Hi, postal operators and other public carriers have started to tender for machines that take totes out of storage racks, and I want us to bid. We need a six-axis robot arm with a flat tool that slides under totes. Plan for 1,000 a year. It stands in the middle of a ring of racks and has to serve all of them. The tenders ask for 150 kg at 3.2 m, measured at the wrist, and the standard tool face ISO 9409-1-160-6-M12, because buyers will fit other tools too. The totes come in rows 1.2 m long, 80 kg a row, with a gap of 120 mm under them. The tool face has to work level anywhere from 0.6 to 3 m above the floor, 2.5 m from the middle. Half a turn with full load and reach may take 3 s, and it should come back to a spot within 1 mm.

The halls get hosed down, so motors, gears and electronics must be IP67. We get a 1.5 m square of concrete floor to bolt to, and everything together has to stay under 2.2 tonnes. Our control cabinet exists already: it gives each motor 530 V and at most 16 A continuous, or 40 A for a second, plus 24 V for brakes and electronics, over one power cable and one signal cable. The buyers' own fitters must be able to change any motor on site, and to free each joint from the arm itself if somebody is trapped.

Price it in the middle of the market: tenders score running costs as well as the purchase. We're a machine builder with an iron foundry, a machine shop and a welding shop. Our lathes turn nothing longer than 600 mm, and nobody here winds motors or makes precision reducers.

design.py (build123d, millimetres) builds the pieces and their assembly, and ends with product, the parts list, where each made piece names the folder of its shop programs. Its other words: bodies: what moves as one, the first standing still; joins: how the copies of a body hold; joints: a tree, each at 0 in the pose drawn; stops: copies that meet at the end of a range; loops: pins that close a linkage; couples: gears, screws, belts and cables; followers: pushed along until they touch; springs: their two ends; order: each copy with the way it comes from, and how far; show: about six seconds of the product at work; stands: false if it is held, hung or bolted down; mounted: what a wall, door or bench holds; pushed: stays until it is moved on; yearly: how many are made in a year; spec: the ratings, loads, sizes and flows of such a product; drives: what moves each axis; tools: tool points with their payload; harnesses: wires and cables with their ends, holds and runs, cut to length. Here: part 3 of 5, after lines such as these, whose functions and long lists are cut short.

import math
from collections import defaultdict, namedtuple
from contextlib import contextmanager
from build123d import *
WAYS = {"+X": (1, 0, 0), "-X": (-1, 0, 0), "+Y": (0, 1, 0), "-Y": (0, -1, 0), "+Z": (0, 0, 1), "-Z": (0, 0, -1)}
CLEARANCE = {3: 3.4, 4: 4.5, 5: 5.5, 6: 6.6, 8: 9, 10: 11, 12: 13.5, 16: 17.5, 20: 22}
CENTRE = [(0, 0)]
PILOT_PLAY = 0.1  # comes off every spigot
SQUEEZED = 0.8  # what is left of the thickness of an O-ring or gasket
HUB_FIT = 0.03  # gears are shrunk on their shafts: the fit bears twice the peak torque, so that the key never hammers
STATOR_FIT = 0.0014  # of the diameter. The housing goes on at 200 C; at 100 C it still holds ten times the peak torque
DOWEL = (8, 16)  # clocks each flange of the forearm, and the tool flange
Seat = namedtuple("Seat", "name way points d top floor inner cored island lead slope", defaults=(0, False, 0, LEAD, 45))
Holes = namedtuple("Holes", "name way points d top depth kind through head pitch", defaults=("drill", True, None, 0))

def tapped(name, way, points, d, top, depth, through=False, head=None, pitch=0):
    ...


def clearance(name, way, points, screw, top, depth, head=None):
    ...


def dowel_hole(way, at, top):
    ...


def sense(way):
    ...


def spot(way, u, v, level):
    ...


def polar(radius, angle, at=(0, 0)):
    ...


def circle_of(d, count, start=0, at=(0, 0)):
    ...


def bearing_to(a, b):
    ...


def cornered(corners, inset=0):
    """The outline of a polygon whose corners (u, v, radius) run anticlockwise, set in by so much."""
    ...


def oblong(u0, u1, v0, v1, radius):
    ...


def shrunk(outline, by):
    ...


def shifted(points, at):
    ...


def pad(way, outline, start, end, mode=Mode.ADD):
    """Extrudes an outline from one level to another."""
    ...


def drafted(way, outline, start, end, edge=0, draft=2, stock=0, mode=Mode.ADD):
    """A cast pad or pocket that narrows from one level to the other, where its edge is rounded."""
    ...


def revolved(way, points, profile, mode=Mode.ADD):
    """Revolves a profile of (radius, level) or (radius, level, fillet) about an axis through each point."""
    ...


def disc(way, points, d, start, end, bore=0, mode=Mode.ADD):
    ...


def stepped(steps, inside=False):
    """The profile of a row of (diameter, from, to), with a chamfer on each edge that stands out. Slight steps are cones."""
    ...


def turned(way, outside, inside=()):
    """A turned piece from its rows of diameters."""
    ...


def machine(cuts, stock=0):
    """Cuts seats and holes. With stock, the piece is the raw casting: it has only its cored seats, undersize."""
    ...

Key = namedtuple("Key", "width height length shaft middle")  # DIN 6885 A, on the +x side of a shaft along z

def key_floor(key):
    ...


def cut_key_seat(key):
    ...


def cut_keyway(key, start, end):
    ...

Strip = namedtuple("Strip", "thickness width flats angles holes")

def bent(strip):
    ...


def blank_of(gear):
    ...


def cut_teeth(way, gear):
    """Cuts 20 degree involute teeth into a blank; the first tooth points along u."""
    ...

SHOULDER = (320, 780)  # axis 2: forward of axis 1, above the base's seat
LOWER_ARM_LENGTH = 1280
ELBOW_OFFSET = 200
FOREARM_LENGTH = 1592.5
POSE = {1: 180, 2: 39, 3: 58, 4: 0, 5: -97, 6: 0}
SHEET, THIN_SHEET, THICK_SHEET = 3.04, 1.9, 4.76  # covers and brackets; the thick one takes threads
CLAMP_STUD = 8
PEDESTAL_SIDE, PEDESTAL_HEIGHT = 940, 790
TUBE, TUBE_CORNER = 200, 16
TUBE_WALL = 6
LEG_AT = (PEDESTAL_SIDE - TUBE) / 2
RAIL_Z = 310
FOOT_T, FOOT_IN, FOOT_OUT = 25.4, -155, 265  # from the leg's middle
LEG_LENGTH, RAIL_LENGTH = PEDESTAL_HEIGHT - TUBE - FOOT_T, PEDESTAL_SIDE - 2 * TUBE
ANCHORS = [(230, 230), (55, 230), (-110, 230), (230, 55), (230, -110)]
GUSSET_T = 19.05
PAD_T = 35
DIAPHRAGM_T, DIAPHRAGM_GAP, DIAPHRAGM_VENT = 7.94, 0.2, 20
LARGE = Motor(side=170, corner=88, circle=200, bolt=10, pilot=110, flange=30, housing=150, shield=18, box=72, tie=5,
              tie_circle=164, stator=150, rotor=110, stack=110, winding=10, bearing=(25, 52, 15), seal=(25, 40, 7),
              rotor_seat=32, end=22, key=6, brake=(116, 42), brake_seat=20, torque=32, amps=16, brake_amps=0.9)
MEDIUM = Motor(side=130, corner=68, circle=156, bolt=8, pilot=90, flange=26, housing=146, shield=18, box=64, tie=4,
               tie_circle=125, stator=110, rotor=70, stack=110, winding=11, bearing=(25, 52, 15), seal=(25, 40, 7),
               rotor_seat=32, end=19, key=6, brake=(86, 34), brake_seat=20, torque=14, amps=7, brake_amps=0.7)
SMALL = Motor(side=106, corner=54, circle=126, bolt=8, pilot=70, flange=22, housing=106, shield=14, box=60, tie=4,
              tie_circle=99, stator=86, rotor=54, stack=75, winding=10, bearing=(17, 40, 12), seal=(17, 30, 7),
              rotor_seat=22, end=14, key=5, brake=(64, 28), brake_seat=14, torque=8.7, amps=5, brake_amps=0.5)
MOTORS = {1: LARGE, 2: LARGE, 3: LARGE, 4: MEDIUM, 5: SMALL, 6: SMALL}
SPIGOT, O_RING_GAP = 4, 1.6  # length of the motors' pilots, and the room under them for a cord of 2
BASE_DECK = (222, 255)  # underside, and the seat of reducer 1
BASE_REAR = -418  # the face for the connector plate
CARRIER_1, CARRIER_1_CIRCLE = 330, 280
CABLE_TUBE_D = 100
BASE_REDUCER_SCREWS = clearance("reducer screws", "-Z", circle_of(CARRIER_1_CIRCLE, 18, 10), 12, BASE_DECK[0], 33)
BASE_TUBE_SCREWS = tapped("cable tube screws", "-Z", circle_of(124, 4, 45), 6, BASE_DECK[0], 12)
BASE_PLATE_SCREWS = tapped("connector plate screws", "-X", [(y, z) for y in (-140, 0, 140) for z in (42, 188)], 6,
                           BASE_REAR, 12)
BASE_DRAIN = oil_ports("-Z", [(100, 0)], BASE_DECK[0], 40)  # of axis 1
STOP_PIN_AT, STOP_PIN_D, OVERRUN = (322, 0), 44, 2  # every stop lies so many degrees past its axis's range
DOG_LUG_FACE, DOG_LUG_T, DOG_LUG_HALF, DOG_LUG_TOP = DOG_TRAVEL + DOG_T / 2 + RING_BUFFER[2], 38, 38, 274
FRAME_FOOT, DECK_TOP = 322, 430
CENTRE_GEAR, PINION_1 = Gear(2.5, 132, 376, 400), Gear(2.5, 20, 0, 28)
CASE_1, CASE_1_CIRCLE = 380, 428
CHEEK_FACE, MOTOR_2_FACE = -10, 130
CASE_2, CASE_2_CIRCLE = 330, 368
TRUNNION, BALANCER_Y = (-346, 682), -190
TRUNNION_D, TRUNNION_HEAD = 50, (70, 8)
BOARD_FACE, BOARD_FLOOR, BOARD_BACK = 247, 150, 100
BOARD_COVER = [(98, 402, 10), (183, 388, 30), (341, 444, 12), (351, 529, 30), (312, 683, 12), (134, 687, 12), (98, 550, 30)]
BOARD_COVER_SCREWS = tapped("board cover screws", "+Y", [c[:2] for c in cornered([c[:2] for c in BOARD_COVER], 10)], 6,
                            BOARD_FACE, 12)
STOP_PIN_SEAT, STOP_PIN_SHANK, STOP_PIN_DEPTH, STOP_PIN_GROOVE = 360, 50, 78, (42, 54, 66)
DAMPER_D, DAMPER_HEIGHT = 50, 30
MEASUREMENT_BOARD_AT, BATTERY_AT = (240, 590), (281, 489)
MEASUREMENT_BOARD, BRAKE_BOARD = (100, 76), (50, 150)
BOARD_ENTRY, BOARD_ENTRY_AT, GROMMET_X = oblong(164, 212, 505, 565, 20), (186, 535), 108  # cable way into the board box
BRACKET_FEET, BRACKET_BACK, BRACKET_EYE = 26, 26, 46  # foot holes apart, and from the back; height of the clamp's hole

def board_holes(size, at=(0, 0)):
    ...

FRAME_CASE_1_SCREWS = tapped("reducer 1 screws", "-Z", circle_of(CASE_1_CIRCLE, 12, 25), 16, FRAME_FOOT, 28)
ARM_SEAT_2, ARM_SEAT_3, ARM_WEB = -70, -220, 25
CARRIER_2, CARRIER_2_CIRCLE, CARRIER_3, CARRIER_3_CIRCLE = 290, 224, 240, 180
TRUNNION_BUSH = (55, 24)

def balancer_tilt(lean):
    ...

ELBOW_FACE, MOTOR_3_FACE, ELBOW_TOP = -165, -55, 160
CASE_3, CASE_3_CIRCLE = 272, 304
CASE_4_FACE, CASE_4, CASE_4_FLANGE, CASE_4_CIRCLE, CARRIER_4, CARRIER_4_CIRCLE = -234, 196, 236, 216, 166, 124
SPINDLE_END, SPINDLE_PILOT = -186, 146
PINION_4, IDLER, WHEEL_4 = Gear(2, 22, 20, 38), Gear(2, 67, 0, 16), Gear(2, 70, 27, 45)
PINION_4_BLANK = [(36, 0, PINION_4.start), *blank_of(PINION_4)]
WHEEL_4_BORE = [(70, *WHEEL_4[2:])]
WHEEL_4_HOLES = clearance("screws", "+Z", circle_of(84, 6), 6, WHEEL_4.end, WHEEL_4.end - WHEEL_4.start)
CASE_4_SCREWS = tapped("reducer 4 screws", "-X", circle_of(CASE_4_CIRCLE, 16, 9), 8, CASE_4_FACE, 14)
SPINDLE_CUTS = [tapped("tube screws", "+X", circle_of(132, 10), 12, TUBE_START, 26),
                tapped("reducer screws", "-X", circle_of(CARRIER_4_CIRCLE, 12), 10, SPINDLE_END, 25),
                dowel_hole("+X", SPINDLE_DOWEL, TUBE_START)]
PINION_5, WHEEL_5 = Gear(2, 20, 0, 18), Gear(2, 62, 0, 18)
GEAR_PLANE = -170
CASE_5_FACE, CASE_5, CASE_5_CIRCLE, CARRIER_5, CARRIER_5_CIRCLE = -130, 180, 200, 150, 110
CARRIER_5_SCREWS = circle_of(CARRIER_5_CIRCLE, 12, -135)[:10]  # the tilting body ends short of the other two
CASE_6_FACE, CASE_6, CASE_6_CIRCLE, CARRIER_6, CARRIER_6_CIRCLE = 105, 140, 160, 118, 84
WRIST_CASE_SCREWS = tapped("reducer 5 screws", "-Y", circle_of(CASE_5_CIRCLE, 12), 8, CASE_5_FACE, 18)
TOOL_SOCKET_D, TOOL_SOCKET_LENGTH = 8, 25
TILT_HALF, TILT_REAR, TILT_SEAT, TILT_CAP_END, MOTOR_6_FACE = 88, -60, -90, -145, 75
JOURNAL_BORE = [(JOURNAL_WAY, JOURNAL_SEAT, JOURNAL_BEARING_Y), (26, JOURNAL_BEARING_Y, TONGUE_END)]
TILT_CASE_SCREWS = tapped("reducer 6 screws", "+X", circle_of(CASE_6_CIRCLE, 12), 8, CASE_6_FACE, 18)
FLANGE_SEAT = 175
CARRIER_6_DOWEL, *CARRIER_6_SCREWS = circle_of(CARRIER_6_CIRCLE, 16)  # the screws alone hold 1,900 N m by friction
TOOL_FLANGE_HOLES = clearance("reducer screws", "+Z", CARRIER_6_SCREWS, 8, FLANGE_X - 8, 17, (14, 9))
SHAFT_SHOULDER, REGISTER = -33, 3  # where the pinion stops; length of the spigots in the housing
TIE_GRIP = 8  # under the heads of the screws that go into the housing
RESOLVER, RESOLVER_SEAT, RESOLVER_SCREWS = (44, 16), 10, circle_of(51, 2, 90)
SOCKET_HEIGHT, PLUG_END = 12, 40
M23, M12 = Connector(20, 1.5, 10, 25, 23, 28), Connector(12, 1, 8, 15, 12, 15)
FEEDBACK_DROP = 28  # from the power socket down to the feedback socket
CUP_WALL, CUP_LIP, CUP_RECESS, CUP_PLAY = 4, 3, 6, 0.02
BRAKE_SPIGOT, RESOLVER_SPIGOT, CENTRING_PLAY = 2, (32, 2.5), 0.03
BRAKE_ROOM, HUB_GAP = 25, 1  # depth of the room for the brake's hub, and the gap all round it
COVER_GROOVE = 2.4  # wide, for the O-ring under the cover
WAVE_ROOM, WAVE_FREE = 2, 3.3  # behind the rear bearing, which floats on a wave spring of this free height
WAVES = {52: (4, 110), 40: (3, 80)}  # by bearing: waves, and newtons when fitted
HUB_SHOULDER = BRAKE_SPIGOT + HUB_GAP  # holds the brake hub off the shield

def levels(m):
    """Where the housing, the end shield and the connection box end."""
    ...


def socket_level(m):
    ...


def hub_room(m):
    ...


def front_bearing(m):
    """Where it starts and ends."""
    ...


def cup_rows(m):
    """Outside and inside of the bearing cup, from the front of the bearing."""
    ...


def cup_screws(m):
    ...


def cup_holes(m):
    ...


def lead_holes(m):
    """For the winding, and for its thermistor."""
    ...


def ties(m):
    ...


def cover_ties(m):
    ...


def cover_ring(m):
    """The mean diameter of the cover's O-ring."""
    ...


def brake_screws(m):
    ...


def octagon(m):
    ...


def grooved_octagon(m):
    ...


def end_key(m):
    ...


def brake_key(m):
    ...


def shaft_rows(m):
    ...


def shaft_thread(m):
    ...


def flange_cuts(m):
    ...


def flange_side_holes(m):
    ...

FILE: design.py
def shield_cuts(m):
    floor = m.bearing[2] + WAVE_ROOM - REGISTER
    return [Seat("register", "-Z", CENTRE, 1.45 * m.side, -REGISTER, 0, island=m.stator - PILOT_PLAY),
            Seat("bearing seat", "-Z", CENTRE, m.bearing[1] + 0.02, -REGISTER, floor),
            Seat("shaft opening", "+Z", CENTRE, m.bearing[1] - 7, m.shield + BRAKE_SPIGOT, floor - 0.5, lead=0),
            clearance("housing screws", "+Z", ties(m), m.tie, m.shield, m.shield, (2 * m.tie, m.shield - TIE_GRIP)),
            tapped("cover screws", "-Z", cover_ties(m), m.tie, 0, m.shield, True),
            tapped("brake screws", "+Z", brake_screws(m), m.tie, m.shield, 10),
            Holes("lead holes", "-Z", lead_holes(m), 11 if m is LARGE else 8, -REGISTER, m.shield + REGISTER),
            Seat("brake spigot", "+Z", CENTRE, 1.45 * m.side, m.shield + BRAKE_SPIGOT, m.shield, island=hub_room(m) - CENTRING_PLAY)]


def housing_threads(m):
    return [tapped("flange screws", "-Z", ties(m), m.tie, 0, 15), tapped("shield screws", "+Z", ties(m), m.tie, m.housing, 15)]


def socket_holes(m):
    return [tapped(name, "+X", [(0, socket_level(m) - levels(m)[1] - drop)], kind.thread, m.side / 2, 15, True, pitch=kind.pitch)
            for name, kind, drop in (("power socket", M23, 0), ("feedback socket", M12, FEEDBACK_DROP))]


def housing_bore(m):
    stack_end = REGISTER + 1 + m.winding + m.stack
    return [(round(m.stator * (1 - STATOR_FIT), 2), 0, stack_end), (m.stator - 3, stack_end, m.housing - REGISTER - 1),
            (m.stator, m.housing - REGISTER - 1, m.housing)]


def flange_outline(m):
    return oblong(-m.side / 2, m.side / 2, -m.side / 2, m.side / 2, m.bolt)


def make_motor_flange(m):
    with BuildPart() as flange:
        pad("Z", flange_outline(m), -SPIGOT, m.flange + REGISTER)
        machine([*flange_cuts(m), *flange_side_holes(m)])
    return flange.part


def make_motor_housing(m):
    with BuildPart() as housing:
        pad("Z", cornered(grooved_octagon(m)), 0, m.housing)
        revolved("Z", CENTRE, [(0, 0), *stepped(housing_bore(m), inside=True), (0, m.housing)], Mode.SUBTRACT)
        machine(housing_threads(m))
    return housing.part


def make_motor_shield(m):
    with BuildPart() as shield:
        pad("Z", cornered(octagon(m)), -REGISTER, m.shield + BRAKE_SPIGOT)
        machine(shield_cuts(m))
    return shield.part


def make_motor_box(m):
    with BuildPart() as box:
        pad("Z", cornered(octagon(m)), 0, m.box)
        disc("Z", CENTRE, m.stator - 2, 0, m.box, mode=Mode.SUBTRACT)
        disc("Z", cover_ties(m), CLEARANCE[m.tie], 0, m.box, mode=Mode.SUBTRACT)
        disc("Z", CENTRE, cover_ring(m) + COVER_GROOVE, m.box - O_RING_GAP, m.box, cover_ring(m) - COVER_GROOVE, Mode.SUBTRACT)
        machine(socket_holes(m))
    return box.part


def make_motor_cover(m):
    with BuildPart() as cover:
        pad("Z", cornered([(*corner, 3) for corner in octagon(m)]), 0, SHEET)
        disc("Z", cover_ties(m), CLEARANCE[m.tie], 0, SHEET, mode=Mode.SUBTRACT)
    return cover.part


def make_motor_shaft(m):
    with BuildPart() as shaft:
        turned("Z", shaft_rows(m))
        cut_key_seat(brake_key(m))
        cut_key_seat(end_key(m))
        machine([shaft_thread(m)])
    return shaft.part


def make_bearing_cup(m):
    with BuildPart() as cup:
        turned("Z", *cup_rows(m))
        machine([cup_holes(m)])
    return cup.part


def make_bearing_cup_52():
    return make_bearing_cup(LARGE)


def make_bearing_cup_40():
    return make_bearing_cup(SMALL)


def make_large_motor_flange():
    return make_motor_flange(LARGE)


def make_large_motor_housing():
    return make_motor_housing(LARGE)


def make_large_motor_shield():
    return make_motor_shield(LARGE)


def make_large_motor_box():
    return make_motor_box(LARGE)


def make_large_motor_cover():
    return make_motor_cover(LARGE)


def make_large_motor_shaft():
    return make_motor_shaft(LARGE)


def make_medium_motor_flange():
    return make_motor_flange(MEDIUM)


def make_medium_motor_housing():
    return make_motor_housing(MEDIUM)


def make_medium_motor_shield():
    return make_motor_shield(MEDIUM)


def make_medium_motor_box():
    return make_motor_box(MEDIUM)


def make_medium_motor_cover():
    return make_motor_cover(MEDIUM)


def make_medium_motor_shaft():
    return make_motor_shaft(MEDIUM)


def make_small_motor_flange():
    return make_motor_flange(SMALL)


def make_small_motor_housing():
    return make_motor_housing(SMALL)


def make_small_motor_shield():
    return make_motor_shield(SMALL)


def make_small_motor_box():
    return make_motor_box(SMALL)


def make_small_motor_cover():
    return make_motor_cover(SMALL)


def make_small_motor_shaft():
    return make_motor_shaft(SMALL)


def make_rotor(m):
    return make_ring(m.rotor_seat, m.rotor, m.stack)


def make_stator(m):
    with BuildPart() as stator:
        disc("Z", CENTRE, m.stator, 0, m.stack, m.rotor + 1.5)
        disc("Z", CENTRE, m.stator - 6, -m.winding, m.stack + m.winding, m.rotor + 6)
    return stator.part


def make_brake(m):
    d, height = m.brake
    with BuildPart() as brake:
        turned("Z", [(d, 0, height)], [(hub_room(m), 0, BRAKE_ROOM), (RESOLVER_SPIGOT[0], BRAKE_ROOM, height)])
        machine([clearance("screws", "+Z", brake_screws(m), m.tie, height, height, (2 * m.tie, height - 22)),
                 tapped("resolver screws", "+Z", RESOLVER_SCREWS, 3, height, 6)])
    return brake.part


def make_brake_hub(m):
    with BuildPart() as hub:
        disc("Z", CENTRE, hub_room(m) - 2 * HUB_GAP, HUB_SHOULDER, BRAKE_ROOM - HUB_GAP, m.brake_seat)
        cut_keyway(brake_key(m), 0, BRAKE_ROOM)
    return hub.part


def make_resolver():
    with BuildPart() as resolver:
        spigot, length = RESOLVER_SPIGOT
        turned("Z", [(spigot - CENTRING_PLAY, -length, 0), (58, 0, 3), (RESOLVER[0], 3, RESOLVER[1])], [(22.6, -length, RESOLVER[1])])
        disc("Z", RESOLVER_SCREWS, CLEARANCE[3], 0, 3, mode=Mode.SUBTRACT)
    return resolver.part


def make_keyed_gear(gear, key, blank=None):
    with BuildPart() as wheel:
        turned("Z", blank or blank_of(gear), [(key.shaft, 0, gear.end)])
        cut_keyway(key, 0, gear.end)
        cut_teeth("Z", gear)
    return wheel.part


def make_pinion_1():
    return make_keyed_gear(PINION_1, end_key(LARGE))


def make_pinion_4():
    return make_keyed_gear(PINION_4, end_key(MEDIUM), PINION_4_BLANK)


def make_pinion_5():
    return make_keyed_gear(PINION_5, end_key(SMALL))


def make_wheel_5():
    return make_keyed_gear(WHEEL_5, INPUT_5_KEY)


# ======================================================================================================================
# Cycloidal reducers, bought, each with its own main bearings and lip seal. z = 0 is the face that the case is screwed
# to, and the input comes from +z.
# ======================================================================================================================
Reducer = namedtuple("Reducer", "name ratio kilograms case case_holes carrier bore carrier_holes")

REDUCERS = {
    1: Reducer("hollow cycloidal reducer, 4900 N m", 31, (34, 48, 6),
               [(CASE_1, -58, -32), (470, -32, 0), (CASE_1 - PILOT_PLAY, 0, 36)],
               clearance("case", "-Z", FRAME_CASE_1_SCREWS.points, 16, -32, 32, (26, 17)),
               [(CARRIER_1 - PILOT_PLAY, BASE_DECK[1] - FRAME_FOOT, 34)], [(CABLE_TUBE_D + 0.2, BASE_DECK[1] - FRAME_FOOT, -47), (160, -47, -27), (150, -27, 34)],
               tapped("carrier", "-Z", BASE_REDUCER_SCREWS.points, 12, BASE_DECK[1] - FRAME_FOOT, 20)),
    2: Reducer("cycloidal reducer, 7000 N m", 255, (27, 55, 0.4),
               [(CASE_2, -48, -28), (400, -28, 0), (CASE_2 - PILOT_PLAY, 0, 78)],
               clearance("case", "-Z", circle_of(CASE_2_CIRCLE, 20), 12, -28, 28),
               [(CARRIER_2 - PILOT_PLAY, ARM_SEAT_2 - CHEEK_FACE, 76)], [(29, 15, 62), (46, 62, 76)],
               tapped("carrier", "-Z", circle_of(CARRIER_2_CIRCLE, 18), 16, ARM_SEAT_2 - CHEEK_FACE, 28)),
    3: Reducer("cycloidal reducer, 4900 N m", 219, (14, 31, 0.4),
               [(CASE_3, -40, -25), (330, -25, 0), (CASE_3 - PILOT_PLAY, 0, 58)],
               clearance("case", "-Z", circle_of(CASE_3_CIRCLE, 18), 12, -25, 25),
               [(CARRIER_3 - PILOT_PLAY, ARM_SEAT_3 - ELBOW_FACE, 56)], [(29, -15, 32), (46, 32, 56)],
               tapped("carrier", "-Z", circle_of(CARRIER_3_CIRCLE, 15), 16, ARM_SEAT_3 - ELBOW_FACE, 28)),
    4: Reducer("hollow cycloidal reducer, 1176 N m", 36.75, (6, 8, 1.6),
               [(CASE_4 - PILOT_PLAY, -44, 0), (CASE_4_FLANGE, 0, 18)],
               clearance("case", "+Z", [(u, -v) for u, v in CASE_4_SCREWS.points], 8, 18, 18),
               [(CARRIER_4 - PILOT_PLAY, -52, 20)],
               [(SPINDLE_PILOT, -52, CASE_4_FACE - SPINDLE_END), (62, -50, -20), (104.1, -20, -10), (96.1, -10, 20)],
               clearance("carrier", "+Z", SPINDLE_CUTS[1].points, 10, 20, 68, (18, 11))),
    5: Reducer("cycloidal reducer, 1225 N m", 53, (5, 8, 0.2),
               [(CASE_5 - PILOT_PLAY, -28, 0), (220, 0, 18), (CASE_5, 18, 30)],
               clearance("case", "+Z", WRIST_CASE_SCREWS.points, 8, 18, 18),
               [(CARRIER_5 - PILOT_PLAY, CASE_5_FACE - TILT_SEAT, 32)], [(32.1, -20, -10), (24.1, -10, 32)],
               clearance("carrier", "+Z", CARRIER_5_SCREWS, 10, 32, 72, (18, 11))),
    6: Reducer("cycloidal reducer, 600 N m", 121, (3.4, 5, 0.06),
               [(CASE_6, -58, -18), (180, -18, 0), (CASE_6 - PILOT_PLAY, 0, 7)],
               clearance("case", "-Z", TILT_CASE_SCREWS.points, 8, -18, 18),
               [(CARRIER_6 - PILOT_PLAY, CASE_6_FACE - FLANGE_SEAT, -2)], [(17, -52, -29), (30, -29, -2)],
               tapped("carrier", "-Z", TOOL_FLANGE_HOLES.points, 8, CASE_6_FACE - FLANGE_SEAT, 19)),
}
DRAIN_1_AT, DRAIN_RING = polar(BASE_DRAIN.points[0][0], -POSE[1]), 24
CARRIER_CUTS = {1: [Seat("drain's O-ring", "-Z", [DRAIN_1_AT], DRAIN_RING + 4, BASE_DECK[1] - FRAME_FOOT, BASE_DECK[1] - FRAME_FOOT + O_RING_GAP, lead=0),
                    Holes("drain", "-Z", [DRAIN_1_AT], 12, BASE_DECK[1] - FRAME_FOOT, 101)],
                6: [dowel_hole("-Z", CARRIER_6_DOWEL, CASE_6_FACE - FLANGE_SEAT)]}
WHEEL_4_SCREWS = tapped("wheel 4", "+Z", WHEEL_4_HOLES.points, 6, WHEEL_4.start, 14)
INPUT_END = {2: -110, 3: -110, 6: -70}  # from the motor's face
INPUT_5_KEY = Key(6, 6, 16, 20, CASE_5_FACE - GEAR_PLANE + 8.5)
INPUT_5_THREAD = tapped("end screw", "+Z", CENTRE, 6, CASE_5_FACE - GEAR_PLANE + 17.5, 14)
CENTRE_GEAR_SCREWS = tapped("centre gear", "+Z", circle_of(133, 6), 8, CENTRE_GEAR.start, 16)
CENTRE_GEAR_BORE = [(116, CENTRE_GEAR.start, CENTRE_GEAR.start + 12), (290, CENTRE_GEAR.start + 12, CENTRE_GEAR.end)]
CENTRE_GEAR_HOLES = clearance("screws", "+Z", CENTRE_GEAR_SCREWS.points, 8, CENTRE_GEAR.start + 12, 12)


# O-rings that seal round a spigot: its diameter, their cord and their level on the reducer.
PILOT_RINGS = {1: (CASE_1, 3, 8), 2: (CASE_2, 3, 8), 3: (CASE_3, 3, 8), 4: (CASE_4, 3, -8), 5: (CASE_5, 3, -6), 6: (CASE_6, 2, 4.2)}
CABLE_TUBE_RING = (CABLE_TUBE_D, 3, -57)


def main_bearings(r, play=0, mode=Mode.ADD):
    for level in (r.case[0][1] + 12, r.case[-1][2] - 16):
        disc("Z", CENTRE, r.carrier[0][0] + (9 if play else 8), level - 4 - play, level + 4 + play, mode=mode)


def make_reducer_case(axis):
    r = REDUCERS[axis]
    with BuildPart() as case:
        turned("Z", r.case, [(r.carrier[0][0] + 0.1, r.case[0][1], r.case[-1][2])])
        main_bearings(r, 0.02, Mode.SUBTRACT)
        d, cord, level = PILOT_RINGS[axis]
        disc("Z", CENTRE, d, level - 0.7 * cord, level + 0.7 * cord, d - 2 * SQUEEZED * cord, Mode.SUBTRACT)
        machine([r.case_holes])
    return case.part


def make_reducer_carrier(axis):
    r = REDUCERS[axis]
    with BuildPart() as carrier:
        turned("Z", r.carrier)
        main_bearings(r)
        for d, start, end in r.bore:
            disc("Z", CENTRE, d, start, end, mode=Mode.SUBTRACT)
        if axis == 1:
            d, cord, level = CABLE_TUBE_RING
            disc("Z", CENTRE, d + 2 * SQUEEZED * cord, level - 0.7 * cord, level + 0.7 * cord, mode=Mode.SUBTRACT)
        machine([r.carrier_holes, *CARRIER_CUTS.get(axis, ())])
    return carrier.part


def make_reducer_input(axis):
    with BuildPart() as shaft:
        if axis == 1:
            start, seat = FRAME_FOOT - 47, CENTRE_GEAR.start
            turned("Z", [(159.9, start, start + 19.9), (149.9, start + 19.9, seat), (116 - PILOT_PLAY, seat, seat + 6)], [(106, start, seat + 6)])
            machine([CENTRE_GEAR_SCREWS])
        elif axis == 4:
            seat = WHEEL_4.start
            turned("Z", [(104, -20, -10.1), (96, -10.1, seat), (WHEEL_4_BORE[0][0] - PILOT_PLAY, seat, seat + 6)], [(64, -20, seat + 6)])
            machine([WHEEL_4_SCREWS])
        elif axis == 5:
            turned("Z", [(32, -20, -10.1), (24, -10.1, CASE_5_FACE - GEAR_PLANE), (INPUT_5_KEY.shaft + HUB_FIT, CASE_5_FACE - GEAR_PLANE, INPUT_5_THREAD.top)])
            cut_key_seat(INPUT_5_KEY)
            machine([INPUT_5_THREAD])
        else:
            m, end = MOTORS[axis], INPUT_END[axis]
            (nose, _, _), (cup, _, _), floor = *REDUCERS[axis].bore, shaft_rows(m)[0][1] - 0.5
            turned("Z", [(nose - 1, end, floor - 6), (cup - 4, floor - 6, SHAFT_SHOULDER)],
                   [(CLEARANCE[shaft_thread(m).d], end, floor), (m.end, floor, SHAFT_SHOULDER)])
            cut_keyway(end_key(m), floor, SHAFT_SHOULDER)
    return shaft.part


def make_centre_gear():
    with BuildPart() as gear:
        turned("Z", blank_of(CENTRE_GEAR), CENTRE_GEAR_BORE)
        machine([CENTRE_GEAR_HOLES])
        cut_teeth("Z", CENTRE_GEAR)
    return gear.part


# ======================================================================================================================
# Fittings of base and frame
# ======================================================================================================================
CABLE_TUBE = [(140, BASE_DECK[0] - 8, BASE_DECK[0]), (CABLE_TUBE_D - PILOT_PLAY, BASE_DECK[0], DECK_TOP + 4)]
CABLE_TUBE_BORE = [(88, CABLE_TUBE[0][1], CABLE_TUBE[-1][2])]
CABLE_TUBE_HOLES = clearance("screws", "-Z", BASE_TUBE_SCREWS.points, 6, CABLE_TUBE[0][1], 8)
STOP_PIN = [(STOP_PIN_D, DOG_LUG_TOP + 3 - STOP_PIN_SEAT, -20), (36, -20, 0), (STOP_PIN_SHANK - 0.05, 0, STOP_PIN_GROOVE[1]),
            STOP_PIN_GROOVE, (STOP_PIN_SHANK - 0.05, STOP_PIN_GROOVE[2], STOP_PIN_DEPTH)]
PLATE_Z = 115  # middle of the connector plate and the hood
POWER_SOCKET_AT, SIGNAL_SOCKET_AT = (-70, 20), (-105, -35)
POWER_SOCKET_HOLES = [(i * 103 / 2, j * 32 / 2) for i in (-1, 1) for j in (-1, 1)]  # bulkhead housing of size 16B
POWER_SOCKET_SCREWS = tapped("socket screws", "+Z", shifted(POWER_SOCKET_HOLES, POWER_SOCKET_AT), 4, THICK_SHEET, THICK_SHEET, True)
HOOD_WALL_START = 160
HOOD_WALL = Strip(THIN_SHEET, 180, (36, 92, 152), (70, 20), [(0, 12, side * 55, CLEARANCE[6]) for side in (-1, 1)])
HOOD_ROOF = [(2, -202, 3), (88, -238, 10), (268, -238, 25), (268, 238, 25), (88, 238, 10), (2, 202, 3)]
BRACKET = Strip(SHEET, 44, (40 - 2 * SHEET, 54), (90,), [*((0, 40 - BRACKET_BACK, side * BRACKET_FEET / 2, CLEARANCE[6]) for side in (-1, 1)),
                                                        (1, BRACKET_EYE - 2 * SHEET, 0, CLEARANCE[CLAMP_STUD])])
GUARD_AT, COVER_PLUG_AT = (163, 510), (166, 636)
GUARD, GUARD_T = [(0, -50, 24), (0, 50, 24)], 10
GUARD_HOLES = [(-16, -40), (-16, 0), (-16, 40), (16, -20), (16, 20)]
BUTTON_PITCH, BUTTON_D, BUTTON_STEM, BUTTON_WELL, BUTTON_SUNK = 20, 9, 6, 14, 2
BUTTONS = [(0, (k - 2.5) * BUTTON_PITCH) for k in range(6)]
SWITCH_HEIGHT = 5.1
GUARD_CUTS = [clearance("screws", "+Z", GUARD_HOLES, 4, GUARD_T, GUARD_T), Holes("finger wells", "+Z", BUTTONS, BUTTON_WELL, GUARD_T, GUARD_T)]
LID_HOLES = [(-24, 0), (24, 0)]
LID, LID_OPENING = oblong(-31, 31, -30, 30, 8), 34
BOARD_T, STANDOFF = 1.6, 10
GASKET = 1.5
# The board cover lies on soft foam, which takes under 2 kN in all
COVER_FOAM, COVER_SPACER = 3, (6.4, 11, 2)
COVER_INSIDE = BOARD_FACE + COVER_SPACER[2]
COVER_OUTSIDE = COVER_INSIDE + THICK_SHEET
COVER_THREADS = [tapped("guard and lid screws", "+Y", shifted(GUARD_HOLES, GUARD_AT) + shifted(LID_HOLES, BATTERY_AT), 4,
                        COVER_OUTSIDE, THICK_SHEET, True),
                 tapped("standoffs", "+Y", board_holes(BRAKE_BOARD, GUARD_AT), 3, COVER_OUTSIDE, THICK_SHEET, True),
                 tapped("vent", "+Y", [COVER_PLUG_AT], 16, COVER_OUTSIDE, THICK_SHEET, True, pitch=1.5)]


def make_cable_tube():
    with BuildPart() as tube:
        turned("Z", CABLE_TUBE, CABLE_TUBE_BORE)
        machine([CABLE_TUBE_HOLES])
    return tube.part


def make_stop_pin():
    with BuildPart() as pin:
        turned("Z", STOP_PIN)
    return pin.part


def make_connector_plate():
    with BuildPart() as plate:
        pad("Z", oblong(-152, 152, -83, 83, 6), 0, THICK_SHEET)
        pad("Z", shifted(oblong(-41, 41, -17.5, 17.5, 3), POWER_SOCKET_AT), 0, THICK_SHEET, Mode.SUBTRACT)
        disc("Z", [SIGNAL_SOCKET_AT], M23.thread + 0.4, 0, THICK_SHEET, mode=Mode.SUBTRACT)
        disc("Z", shifted(BASE_PLATE_SCREWS.points, (0, -PLATE_Z)), CLEARANCE[6], 0, THICK_SHEET, mode=Mode.SUBTRACT)
        machine([POWER_SOCKET_SCREWS])
    return plate.part


def make_hood_wall():
    with BuildPart() as wall:
        bent(HOOD_WALL)
    return wall.part


def make_hood_roof():
    with BuildPart() as roof:
        pad("Z", cornered(HOOD_ROOF), 0, THIN_SHEET)
    return roof.part


def make_harness_bracket():
    with BuildPart() as bracket:
        bent(BRACKET)
    return bracket.part


def make_board_cover():
    inside, outside = COVER_INSIDE, COVER_OUTSIDE
    with BuildPart() as cover:
        pad("Y", cornered(BOARD_COVER), inside, outside)
        disc("Y", shifted(BUTTONS, GUARD_AT), BUTTON_WELL, inside, outside, mode=Mode.SUBTRACT)
        disc("Y", [BATTERY_AT], LID_OPENING, inside, outside, mode=Mode.SUBTRACT)
        disc("Y", [COVER_PLUG_AT], 16, inside, outside, mode=Mode.SUBTRACT)
        disc("Y", BOARD_COVER_SCREWS.points, CLEARANCE[6], inside, outside, mode=Mode.SUBTRACT)
        machine(COVER_THREADS)
    return cover.part


def make_cover_gasket():
    start, end = BOARD_FACE, BOARD_FACE + COVER_FOAM
    with BuildPart() as gasket:
        pad("Y", cornered(BOARD_COVER), start, end)
        pad("Y", cornered(BOARD_COVER, 20), start, end, Mode.SUBTRACT)
        disc("Y", BOARD_COVER_SCREWS.points, COVER_SPACER[1] - 0.5, start, end, mode=Mode.SUBTRACT)  # they grip the spacers
    return gasket.part


def make_guard_gasket():
    """An unbroken silicone mat that seals the cover. Each of its six buttons has a stem down to its switch."""
    top, tip = SQUEEZED * GASKET + GUARD_T - BUTTON_SUNK, SWITCH_HEIGHT + 0.3 - STANDOFF - THICK_SHEET
    with BuildPart() as gasket:
        pad("Z", GUARD, 0, GASKET)
        revolved("Z", BUTTONS, [(0, tip), (BUTTON_STEM / 2 - 0.3, tip), (BUTTON_STEM / 2, 0), (BUTTON_D / 2, GASKET),
                                (BUTTON_D / 2 - 0.3, top - 0.5), (BUTTON_D / 2 - 0.8, top), (0, top)])
        disc("Z", GUARD_HOLES, CLEARANCE[4], 0, GASKET, mode=Mode.SUBTRACT)
    return gasket.part


def make_lid_gasket():
    with BuildPart() as gasket:
        pad("Z", LID, 0, GASKET)
        disc("Z", CENTRE, LID_OPENING, 0, GASKET, mode=Mode.SUBTRACT)
        disc("Z", LID_HOLES, CLEARANCE[4], 0, GASKET, mode=Mode.SUBTRACT)
    return gasket.part


def make_button_guard():
    """Each brake button lies sunk in a well of its own: a finger reaches it at once, and nothing presses it by chance."""
    with BuildPart() as guard:
        pad("Z", GUARD, 0, GUARD_T)
        machine(GUARD_CUTS)
    return guard.part


def make_battery_lid():
    with BuildPart() as lid:
        pad("Z", LID, 0, THICK_SHEET)
        disc("Z", LID_HOLES, CLEARANCE[4], 0, THICK_SHEET, mode=Mode.SUBTRACT)
    return lid.part


def make_board(size):
    with BuildPart() as board:
        pad("Z", oblong(-size[0] / 2, size[0] / 2, -size[1] / 2, size[1] / 2, 0), 0, BOARD_T)
        disc("Z", board_holes(size), 3.2, 0, BOARD_T, mode=Mode.SUBTRACT)
    return board.part


def make_measurement_board():
    return make_board(MEASUREMENT_BOARD)


def make_brake_board():
    return make_board(BRAKE_BOARD)


# ======================================================================================================================
# Standard parts
# ======================================================================================================================
CAP_HEADS = {3: (5.5, 2.5), 4: (7, 3), 5: (8.5, 4), 6: (10, 5), 8: (13, 6), 10: (16, 8), 12: (18, 10), 16: (24, 14), 20: (30, 17)}
SET_SCREW, SPINDLE_SCREW, CAPTIVE_WASHER = (10, 25), (12, 45), (24, 2.5)


def hexagon(across_flats):
    return cornered(circle_of(across_flats / math.cos(math.radians(30)), 6))


def make_screw(d, length):
    head, key = CAP_HEADS[d]
    with BuildPart() as screw:
        revolved("Z", CENTRE, [(0, -length), (d / 2, -length), (d / 2, 0), (head / 2, 0), (head / 2, 0.9 * d), (head / 2 - d / 10, d), (0, d)])
        pad("Z", hexagon(key), 0.45 * d, d, Mode.SUBTRACT)
    return screw.part


def make_spindle_screw():
    d, thickness = CAPTIVE_WASHER
    bare = make_screw(*SPINDLE_SCREW)
    with BuildPart() as screw:
        disc("Z", CENTRE, d, 0, thickness)
        with Locations((0, 0, thickness)):
            add(bare)
    return screw.part


def make_set_screw():
    d, length = SET_SCREW
    with BuildPart() as screw:
        turned("Z", [(d, -length, 0)])
        pad("Z", hexagon(d / 2), -0.6 * d, 0, Mode.SUBTRACT)
    return screw.part


def make_base_bolt():
    with BuildPart() as bolt:
        pad("Z", hexagon(36), 0, 15)
        disc("Z", CENTRE, 24, -100, 0)
    return bolt.part


def make_nut(d, across_flats, height):
    with BuildPart() as nut:
        pad("Z", hexagon(across_flats), 0, height)
        disc("Z", CENTRE, d, 0, height, mode=Mode.SUBTRACT)
    return nut.part


def make_ring(bore, d, length, start=0):
    with BuildPart() as ring:
        disc("Z", CENTRE, d, start, start + length, bore)
    return ring.part


def make_inner_ring(bore, d, width, race=1):
    """race: how deep the balls run in it. Cylindrical rollers have none, and float."""
    rim = bore + 0.32 * (d - bore)
    with BuildPart() as ring:
        disc("Z", CENTRE, rim, 0, width, bore)
        disc("Z", CENTRE, d, width / 3 - 0.03, 2 * width / 3 + 0.03, rim - 2 * race, Mode.SUBTRACT)
    return ring.part


def make_outer_ring(bore, d, width, race=1):
    rim = bore + 0.32 * (d - bore) + 0.06
    with BuildPart() as ring:
        disc("Z", CENTRE, d, 0, width, d - 0.3 * (d - bore))
        disc("Z", CENTRE, d - 1, 0.3, width - 0.3, rim)  # shields
        disc("Z", CENTRE, d - 1, width / 3, 2 * width / 3, rim - 2 * race)
    return ring.part


def make_wave_spring(bearing):
    """It is drawn squeezed nearly to its room."""
    waves = WAVES[bearing[1]][0]
    outer, inner, thickness, rise = bearing[1] / 2 - 0.5, bearing[1] / 2 - 3.5, 0.5, WAVE_ROOM - 0.3

    def section(angle):
        low = rise * (1 - math.cos(math.radians(waves * angle))) / 2
        return Wire.make_polygon([(*polar(r, angle), low + z) for r, z in ((inner, 0), (outer, 0), (outer, thickness), (inner, thickness))])

    with BuildPart() as spring:
        with PolarLocations(0, waves):
            add(Solid.make_loft([section(30 * k / waves) for k in range(13)]))
    return spring.part


def make_shaft_seal(shaft, d, width):
    section = [(0.93, 0), (1, 0.1), (1, 1), (0.74, 1), (0.74, 0.28), (0.34, 0.28), (0.34, 0.9), (0.2, 0.95), (0, 0.72), (0.2, 0.28), (0.2, 0)]
    with BuildPart() as seal:
        revolved("Z", CENTRE, [(shaft / 2 + across * (d - shaft) / 2, along * width) for across, along in section])
    return seal.part


def make_o_ring(inside, cord):
    with BuildPart() as ring:
        Torus((inside + cord) / 2, cord / 2)
    return ring.part


def make_key(key):
    with BuildPart() as bar:
        with BuildSketch():
            SlotOverall(key.length, key.width)
        extrude(amount=key.height)
        chamfer(bar.edges().filter_by(Plane.XY), 0.3)
    return bar.part


def make_trunnion_bush():
    with BuildPart() as bush:
        disc("Z", CENTRE, TRUNNION_BUSH[0], -TRUNNION_BUSH[1], 0, TRUNNION_D)
        disc("Z", CENTRE, 70, 0, 2.8, TRUNNION_D)
    return bush.part


def make_oil_plug(d, length, head, height):
    with BuildPart() as plug:
        turned("Z", [(d, -length, 0), (head, 0, height)])
        pad("Z", hexagon(d / 2), -height, height, Mode.SUBTRACT)
    return plug.part


def make_hole_plug(hole, d):
    ribs = hole / 2 + 0.1
    with BuildPart() as plug:
        revolved("Z", CENTRE, [(0, 0), (hole / 2 - 1.5, 0), (hole / 2 - 1.5, -8), (hole / 2 - 0.5, -8), (ribs, -6), (ribs, 0),
                               (d / 2, 0), (d / 2, 3), (d / 2 - 2, 4), (0, 4)])
    return plug.part


def make_damper():
    with BuildPart() as damper:
        revolved("Z", CENTRE, [(0, -14), (4, -14), (4, 0), (DAMPER_D / 2, 0), (DAMPER_D / 2, DAMPER_HEIGHT, 4), (0, DAMPER_HEIGHT)])
    return damper.part


def make_clamp(bore, height):
    """A hinged, rubber-lined harness clamp on a stem with an M8 stud. The bundle runs along x."""
    with BuildPart() as clamp:
        disc("Z", CENTRE, CLAMP_STUD, -12, 0)
        pad("Z", hexagon(13), 0, height - bore / 2 - 1)
        disc("X", [(0, height)], bore + 10, -10, 10, bore)
    return clamp.part


def make_standoff():
    with BuildPart() as standoff:
        pad("Z", hexagon(5.5), 0, STANDOFF)
        disc("Z", CENTRE, 3, -3, 0)
        disc("Z", CENTRE, 3, 3, STANDOFF, mode=Mode.SUBTRACT)
    return standoff.part


def make_tool_socket():
    with BuildPart() as barrel:
        disc("Z", CENTRE, TOOL_SOCKET_D, -TOOL_SOCKET_LENGTH, 10)
        pad("Z", hexagon(13), 0, 4)
    return barrel.part


def make_grommet():
    """The bundle is potted in it with polyurethane on the form board, so that no water passes between the wires."""
    with BuildPart() as grommet:
        pad("X", shrunk(BOARD_ENTRY, -1), GROMMET_X - 10, GROMMET_X + 10)
        disc("X", [BOARD_ENTRY_AT], 20, GROMMET_X - 10, GROMMET_X + 10, mode=Mode.SUBTRACT)
    return grommet.part


def make_cable_seal(bore, hole, length):
    with BuildPart() as seal:
        turned("Z", [(hole + 2, -length, 0), (hole + 6, 0, 2)], [(bore, -length, 2)])
    return seal.part


def make_battery():
    """The cell comes out under the holder's slotted cap, just behind the lid."""
    with BuildPart() as battery:
        turned("Z", [(6, -10, 0), (29, 0, 86), (32, 86, 96)])
        pad("Z", oblong(-10, 10, -1, 1, 0), 93, 96, Mode.SUBTRACT)
    return battery.part


def coupling(kind):
    return tapped("coupling nut", "-Z", CENTRE, kind.coupling, 5, SOCKET_HEIGHT - 1, True, pitch=1)


def make_round_socket(kind):
    with BuildPart() as socket:
        disc("Z", CENTRE, kind.thread, -kind.stud, 0)
        pad("Z", hexagon(kind.flats), 0, 4)
        disc("Z", CENTRE, kind.coupling, 4, SOCKET_HEIGHT + 4)
    return socket.part


def make_round_plug(kind):
    with BuildPart() as plug:
        turned("Z", [(kind.nut, 5, 24), (kind.coupling - 1, 24, PLUG_END)])
        pad("Z", hexagon(kind.coupling + 1), 28, 36)
        machine([coupling(kind)])
    return plug.part


POWER_LOCK = tapped("locking screws", "+Z", [(0, -29), (0, 29)], 5, 12, 12, through=True)
POWER_LUG = 10


def make_power_socket():
    with BuildPart() as socket:
        pad("Z", oblong(-39, 39, -17, 17, 3), -12, 28)
        pad("Z", oblong(-56.5, 56.5, -21.5, 21.5, 5), 0, 4)
        pad("Z", oblong(-8, 8, -36, 36, 6), 0, POWER_LOCK.top)
        disc("Z", POWER_SOCKET_HOLES, CLEARANCE[4], 0, 4, mode=Mode.SUBTRACT)
        machine([POWER_LOCK])
    return socket.part


def make_power_plug():
    with BuildPart() as plug:
        drafted("Z", oblong(-45, 45, -22, 22, 9), 12, 90, 5)
        pad("Z", hexagon(30), 90, 112)
        pad("Z", oblong(-8, 8, -36, 36, 6), POWER_LOCK.top, POWER_LOCK.top + POWER_LUG)
        pad("Z", oblong(-39.1, 39.1, -17.1, 17.1, 3), 12, 28.5, Mode.SUBTRACT)
        disc("Z", POWER_LOCK.points, CLEARANCE[5], POWER_LOCK.top, POWER_LOCK.top + POWER_LUG, mode=Mode.SUBTRACT)
    return plug.part


# ======================================================================================================================
# Where each copy sits, on which body, what holds it, and in which order it goes in. All screws and studs get
# threadlocker, which also seals those that reach into oil or into the board box.
# ======================================================================================================================
BASE = Pos(0, 0, PEDESTAL_HEIGHT + PAD_T)
FRAME = BASE * Rot(0, 0, POSE[1])
ARM = FRAME * Pos(SHOULDER[0], 0, SHOULDER[1]) * Rot(0, POSE[2], 0)
ELBOW = ARM * Pos(0, 0, LOWER_ARM_LENGTH) * Rot(0, POSE[3], 0) * Pos(0, 0, ELBOW_OFFSET)
FOREARM = ELBOW * Rot(POSE[4], 0, 0)
WRIST = FOREARM * Pos(FOREARM_LENGTH, 0, 0)
TILT = WRIST * Rot(0, POSE[5], 0)
TOOL = TILT * Rot(POSE[6], 0, 0)
BALANCER = FRAME * Pos(TRUNNION[0], BALANCER_Y, TRUNNION[1]) * Rot(0, -balancer_tilt(POSE[2]), 0)
QUARTERS = [Rot(0, 0, 90 * k) for k in range(4)]
OVER = Rot(180, 0, 0)
SIZE = {LARGE: "Large", MEDIUM: "Medium", SMALL: "Small"}

PLACES, BODIES, JOINS, ORDER, HINGES, COUPLES = defaultdict(list), defaultdict(list), [], [], [], []
BENCH = [ORDER]  # the list of steps that is being added to is the last
MOTOR_PARTS, HOLDS = {}, {}


def on(way, at, level, turn=0):
    """A place on a face: z looks the face's way, and x is turned so far from u toward v."""
    return Location(Plane(spot(way, *at, level), x_dir=spot(way, *polar(1, turn), 0), z_dir=WAYS[way]))


def point(place, x=0, y=0, z=0):
    return [round(v, 3) for v in (place * Pos(x, y, z)).position]


def heading(place, x=0, y=0, z=1):
    return [round(v, 6) for v in ((place * Pos(x, y, z)).position - place.position).normalized()]


def up(z):
    return Pos(0, 0, z)


def copy_of(piece, body, place, **joins):
    """Enters a copy. Keywords name its joins: press="Shaft-1"."""
    PLACES[piece].append(place)
    name = f"{piece}-{len(PLACES[piece])}"
    BODIES[body].append(name)
    JOINS.extend([name, other, kind] for kind, others in joins.items() for other in ([others] if isinstance(others, str) else others))
    return name


def step(names, way=None, travel=60):
    BENCH[-1].append({"put": names, "from": way, "travel": travel} if way and BENCH[-1] else {"put": names})
    return names


def fit(piece, body, place, way=None, travel=60, **joins):
    """Enters a copy with its step. Unless a way is given, it comes along its own z."""
    return step([copy_of(piece, body, place, **joins)], way or heading(place), travel)[0]


def fit_all(piece, body, places, travel=60, **joins):
    return step([copy_of(piece, body, place, **joins) for place in places], heading(places[0]), travel)


def fit_each(piece, body, places, travel=60):
    return [fit(piece, body, place, travel=travel) for place in places]


def lead_in(name, frame, *moves):
    """Enters the step of a copy that has no straight way: its moves in this frame, from its place outward."""
    BENCH[-1].append({"put": [name], "path": [point(Pos(-frame.position) * frame, *move) for move in moves]})
    return name


def mouths(frame, holes, lift=0):
    """The places on a set of holes: on the floor of their counterbores, or so far above their mouths."""
    level = holes.top + sense(holes.way) * (lift - (holes.head[1] if holes.head else 0))
    return [frame * on(holes.way, at, level) for at in holes.points]


def screw_in(d, length, body, places):
    return fit_all(f"Screw M{d}x{length}", body, places, length + 5)


@contextmanager
def aside(name):
    """The steps within are done on the bench, as a group."""
    BENCH.append([])
    yield
    ORDER.append({"group": name, "steps": BENCH.pop()})


def fit_bearing(kind, place, inner, outer, way=None, travel=60):
    """inner, outer: the body of each ring, and the copy that it is pressed to, if any."""
    rings = [copy_of(f"{kind} {ring}", body, place, press=seats) for ring, (body, *seats) in (("inner ring", inner), ("outer ring", outer))]
    return step(rings, way or heading(place), travel)


def fit_key(key, body, shaft):
    return fit(f"Key {key.width}x{key.length}", body, shaft * on("+X", (0, key.middle), key_floor(key), 90), travel=10)


def fit_dowel(body, mouth, host):
    fit("Dowel {}x{}".format(*DOWEL), body, mouth * up(-DOWEL[1] / 2), travel=20, press=host)


def hinge(name, carrier, place):
    HINGES.append({"name": name, "type": "hinge", "on": carrier, "moves": name, "at": point(place), "axis": heading(place)})


def meshed(gear, at, turn, other, other_at):
    """The turn at which the other gear has a gap for this one's tooth."""
    toward = bearing_to(at, other_at)
    return toward + 180 + (((toward - turn) * gear.teeth / 360) % 1 - 0.5) * 360 / other.teeth


def geared(follower, driver, ratio, between, **more):
    COUPLES.append({"follows": follower, "drive": driver, "ratio": ratio, "between": between, **more})


def tooth_turns(train, first):
    """The turn of each gear in a train of (gear, centre)."""
    turns = [first]
    for driver, follower in zip(train, train[1:]):
        turns.append(meshed(*driver, turns[-1], *follower))
    return turns


def gear_up(train, joints, gears):
    for k in range(1, len(train)):
        geared(joints[k], joints[k - 1], -train[k - 1][0].teeth / train[k][0].teeth, [gears[k], gears[k - 1]])


def fit_idler(name, body, foot):
    pin = fit("Idler pin", body, foot)
    idler = fit("Idler", name, foot * up(6))
    fit_bearing("Bearing 6203", foot * up(8), (body, pin), (name, idler))
    fit("Idler washer", body, foot * up(20))
    screw_in(6, 45, body, [foot * up(22)])
    hinge(name, body, foot * up(14) * OVER)
    return idler

def build_motor(axis, body, place, shaft_place, output):
    """Builds a motor on the bench, with the pinion or input gear on its shaft. The joints of its case get flange sealant."""
    m, rotor, back = MOTORS[axis], f"rotor {axis}", heading(place, 0, 0, -1)
    size, bearing, (housing_end, shield_end, box_end) = SIZE[m], "Bearing 6203" if m is SMALL else "Bearing 6205", levels(m)
    stack, brake_top = up(m.flange + REGISTER + 1 + m.winding), shield_end + m.brake[1]
    with aside(f"stator {axis}"):
        housing = fit(f"{size} motor housing", body, place * up(m.flange))
        stator = fit(f"{size} stator", body, place * stack, back, m.housing, press=housing)
    with aside(f"shaft {axis}"):
        shaft = fit(f"{size} motor shaft", rotor, shaft_place)
        magnets = fit(f"{size} rotor", rotor, shaft_place * stack, travel=box_end, press=shaft)
    with aside(f"front bearing {axis}"):
        seat = place * up(front_bearing(m)[0])
        cup = fit(f"Bearing cup {m.bearing[1]}", body, seat)
        fit_bearing(bearing, seat, (rotor, shaft), (body,), back)
    with aside(f"motor {axis}"):
        flange = fit(f"{size} motor flange", body, place, press=cup)
        step([f"@front bearing {axis}"], heading(place))
        screw_in(3, 10, body, mouths(place, cup_screws(m), CUP_LIP))
        step([f"@shaft {axis}"], heading(place), 130)
        fit(f"Seal {m.seal[0]}", body, place * up(m.seal[2] - SPIGOT) * OVER, travel=100, press=flange)
        step([f"@stator {axis}"], heading(place), box_end)
        screw_in(m.tie, 20, body, mouths(place, flange_cuts(m)[-1]))
        fit_bearing(bearing, place * up(housing_end - REGISTER), (rotor, shaft), (body,), travel=100)
        fit(f"Wave spring {m.bearing[1]}", body, place * up(housing_end - REGISTER + m.bearing[2]), travel=100)
        fit(f"{size} motor shield", body, place * up(housing_end), travel=100)
        screw_in(m.tie, 20, body, mouths(place * up(housing_end), shield_cuts(m)[3]))
        fit_key(brake_key(m), rotor, shaft_place)
        brake, _ = step([copy_of(f"{size} brake", body, place * up(shield_end)),
                         copy_of(f"{size} brake hub", rotor, shaft_place * up(shield_end), press=shaft)], heading(place), 70)
        screw_in(m.tie, 30, body, [place * Pos(*at, shield_end + 22) for at in brake_screws(m)])
        resolver, _ = step([copy_of("Resolver", body, place * up(brake_top)),
                            copy_of("Resolver rotor", rotor, shaft_place * up(brake_top), press=shaft)], heading(place), 30)
        screw_in(3, 8, body, [place * Pos(*at, brake_top + 3) for at in RESOLVER_SCREWS])
        outlet, sockets = place * on("+X", (0, socket_level(m)), m.side / 2), {}
        outlets = {"Motor": outlet, "Feedback": outlet * Pos(0, -FEEDBACK_DROP, 0)}
        if axis != 6:
            fit(f"{size} motor box", body, place * up(shield_end), travel=80)
            sockets = {kind: fit(f"{kind} socket", body, at) for kind, at in outlets.items()}
            fit(f"O-ring {cover_ring(m) - 2}x2", body, place * up(box_end - O_RING_GAP / 2))
            fit(f"{size} motor cover", body, place * up(box_end))
            screw_in(m.tie, 85 if m is LARGE else 75, body, [place * Pos(*at, box_end + SHEET) for at in cover_ties(m)])
        fit_key(end_key(m), rotor, shaft_place)
        d = shaft_thread(m).d
        if axis in INPUT_END:
            gear = fit(output, rotor, shaft_place, back, press=shaft)
            screw_in(d, 60 if m is LARGE else 30, rotor, [shaft_place * up(INPUT_END[axis]) * OVER])
        else:
            gear = fit(output, rotor, shaft_place * up(SHAFT_SHOULDER) * OVER, press=shaft)
            fit_end_screw(d, rotor, shaft_place * up(shaft_rows(m)[0][1] - 0.5) * OVER)
    hinge(rotor, body, place)
    MOTOR_PARTS[axis] = dict(place=place, body=body, stator=stator, rotor=magnets, brake=brake, resolver=resolver, sockets=sockets, outlets=outlets)
    return gear


def fit_end_screw(d, body, place):
    fit(f"End washer M{d}", body, place)
    screw_in(d, 12, body, [place * up(2)])


def mount_motor(axis, travel=140):
    m, place, body = MOTORS[axis], MOTOR_PARTS[axis]["place"], MOTOR_PARTS[axis]["body"]
    fit(f"O-ring {m.pilot - 4}x2", body, place * up(-SPIGOT - O_RING_GAP / 2), travel=travel)
    step([f"@motor {axis}"], heading(place), travel)
    screw_in(m.bolt, 40 if m is LARGE else 30, body, mouths(place, flange_cuts(m)[-2]))


def fit_reducer(axis, place, case_body, carrier_body, way, screw):
    d, cord, level = PILOT_RINGS[axis]
    with aside(f"sealed reducer {axis}"):
        _, carrier = step([copy_of(f"Reducer {axis} case", case_body, place), copy_of(f"Reducer {axis} carrier", carrier_body, place)])
        fit(f"O-ring {d - cord - 2}x{cord}", case_body, place * up(level), heading(place, 0, 0, level), 90)
    step([f"@sealed reducer {axis}"], way, 120)
    if screw:
        screw_in(*screw, case_body, mouths(place, REDUCERS[axis].case_holes))
    return carrier


CLAMPS = {"base": (21, 112), "axis 1": (21, 70), "deck": (21, 32), "shoulder": (21, 160), "arm foot": (21, 44), "arm head": (21, 44),
          "elbow": (21, 44), "gear cover": (14, 66), "axis 4": (14, 66), "forearm": (14, 66), "wrist": (11, 22),
          "coil": (9, 12), "tongue": (9, 38), "hose": (23, 160), "hose end": (23, 32)}  # bore, height
HARNESS_GUIDE = (30, 85)  # a wide clamp that steadies the loose wires in the forearm, and lets them turn
JOURNAL_SEAL = (CLAMPS["wrist"][0], JOURNAL_BORE[1][0], 12)  # bore, hole, length


def clamp_at(hold, body, place):
    bore, height = CLAMPS[hold]
    name = copy_of(f"Clamp {bore}x{height}", body, place)
    HOLDS[hold] = {"by": name, "at": point(place, 0, 0, height), "along": heading(place, 1, 0, 0)}
    return name


def fit_clamp(hold, body, place, travel=20):
    step([clamp_at(hold, body, place)], heading(place), travel)


def fit_bracket(body, back, slope=90):
    """Screws on an angle bracket, and gives the place of its eye. back: the foot of its upright."""
    fit("Harness bracket", body, back * Pos(-40, 0, 0))
    screw_in(6, 12, body, [back * Pos(-BRACKET_BACK, side * BRACKET_FEET / 2, SHEET) for side in (-1, 1)])
    return back * on("+X", (0, BRACKET_EYE), 0, slope)


def fit_bracket_clamp(hold, body, back, slope=90):
    eye = fit_bracket(body, back, slope)
    fit_clamp(hold, body, eye)
    fit("Nut M8", body, eye * up(-SHEET) * OVER, travel=15)


def fit_in_bracket(piece, body, back):
    eye = fit_bracket(body, back)
    fit(piece, body, eye)
    fit("Sensor nut", body, eye * up(-SHEET) * OVER, travel=30)


def weld_pedestal():
    legs = []
    for q in QUARTERS:
        foot = fit("Foot plate", "base", q * Pos(LEG_AT, LEG_AT, 0))
        legs.append(fit("Leg", "base", q * Pos(LEG_AT, LEG_AT, FOOT_T + LEG_LENGTH / 2), weld=foot))
        for turn in (0, 90):
            place = q * Pos(LEG_AT, LEG_AT, FOOT_T) * Rot(0, 0, turn) * Pos(TUBE / 2, GUSSET_T / 2, 0) * Rot(90, 0, 0)
            fit("Gusset", "base", place, [0, 0, 1], weld=[foot, legs[-1]])
    for k, q in enumerate(QUARTERS):
        fit("Rail", "base", q * Pos(LEG_AT, 0, RAIL_Z) * Rot(90, 0, 0), [0, 0, 1], 400, weld=[legs[k], legs[k - 1]])
    beams = []
    for k, q in enumerate(QUARTERS):
        place = q * Pos(LEG_AT, 0, PEDESTAL_HEIGHT - TUBE / 2) * Rot(90, 0, 0)
        with aside(f"beam {k + 1}"):  # its diaphragms are welded all round through the mitred ends
            beams.append(fit("Top beam", "base", place, weld=[legs[k], legs[k - 1]]))
            for end in (place, place * OVER):
                fit("Diaphragm", "base", end * up(RAIL_LENGTH / 2 + TUBE_WALL - DIAPHRAGM_T), travel=TUBE + 10, weld=beams[k])
        step([f"@beam {k + 1}"], [0, 0, 1], 220)
    JOINS.extend([beams[k], beams[k - 1], "weld"] for k in range(4))
    for k, q in enumerate(QUARTERS):
        fit("Seat pad", "base", q * up(PEDESTAL_HEIGHT), weld=[beams[k], beams[(k + 1) % 4]])
    anchors = [q * Pos(LEG_AT + x, LEG_AT + y, FOOT_T) for q in QUARTERS for x, y in ANCHORS]
    fit_all("Anchor stud", "base", [place * up(45) for place in anchors], 80)
    fit_all("Washer M16", "base", anchors)
    fit_all("Nut M16", "base", [place * up(3) for place in anchors])


PLATE = BASE * on("-X", (0, PLATE_Z), BASE_REAR - THICK_SHEET) * OVER  # its z looks into the base
POWER_INLET, SIGNAL_INLET = (PLATE * Pos(*at, 0) * OVER for at in (POWER_SOCKET_AT, SIGNAL_SOCKET_AT))
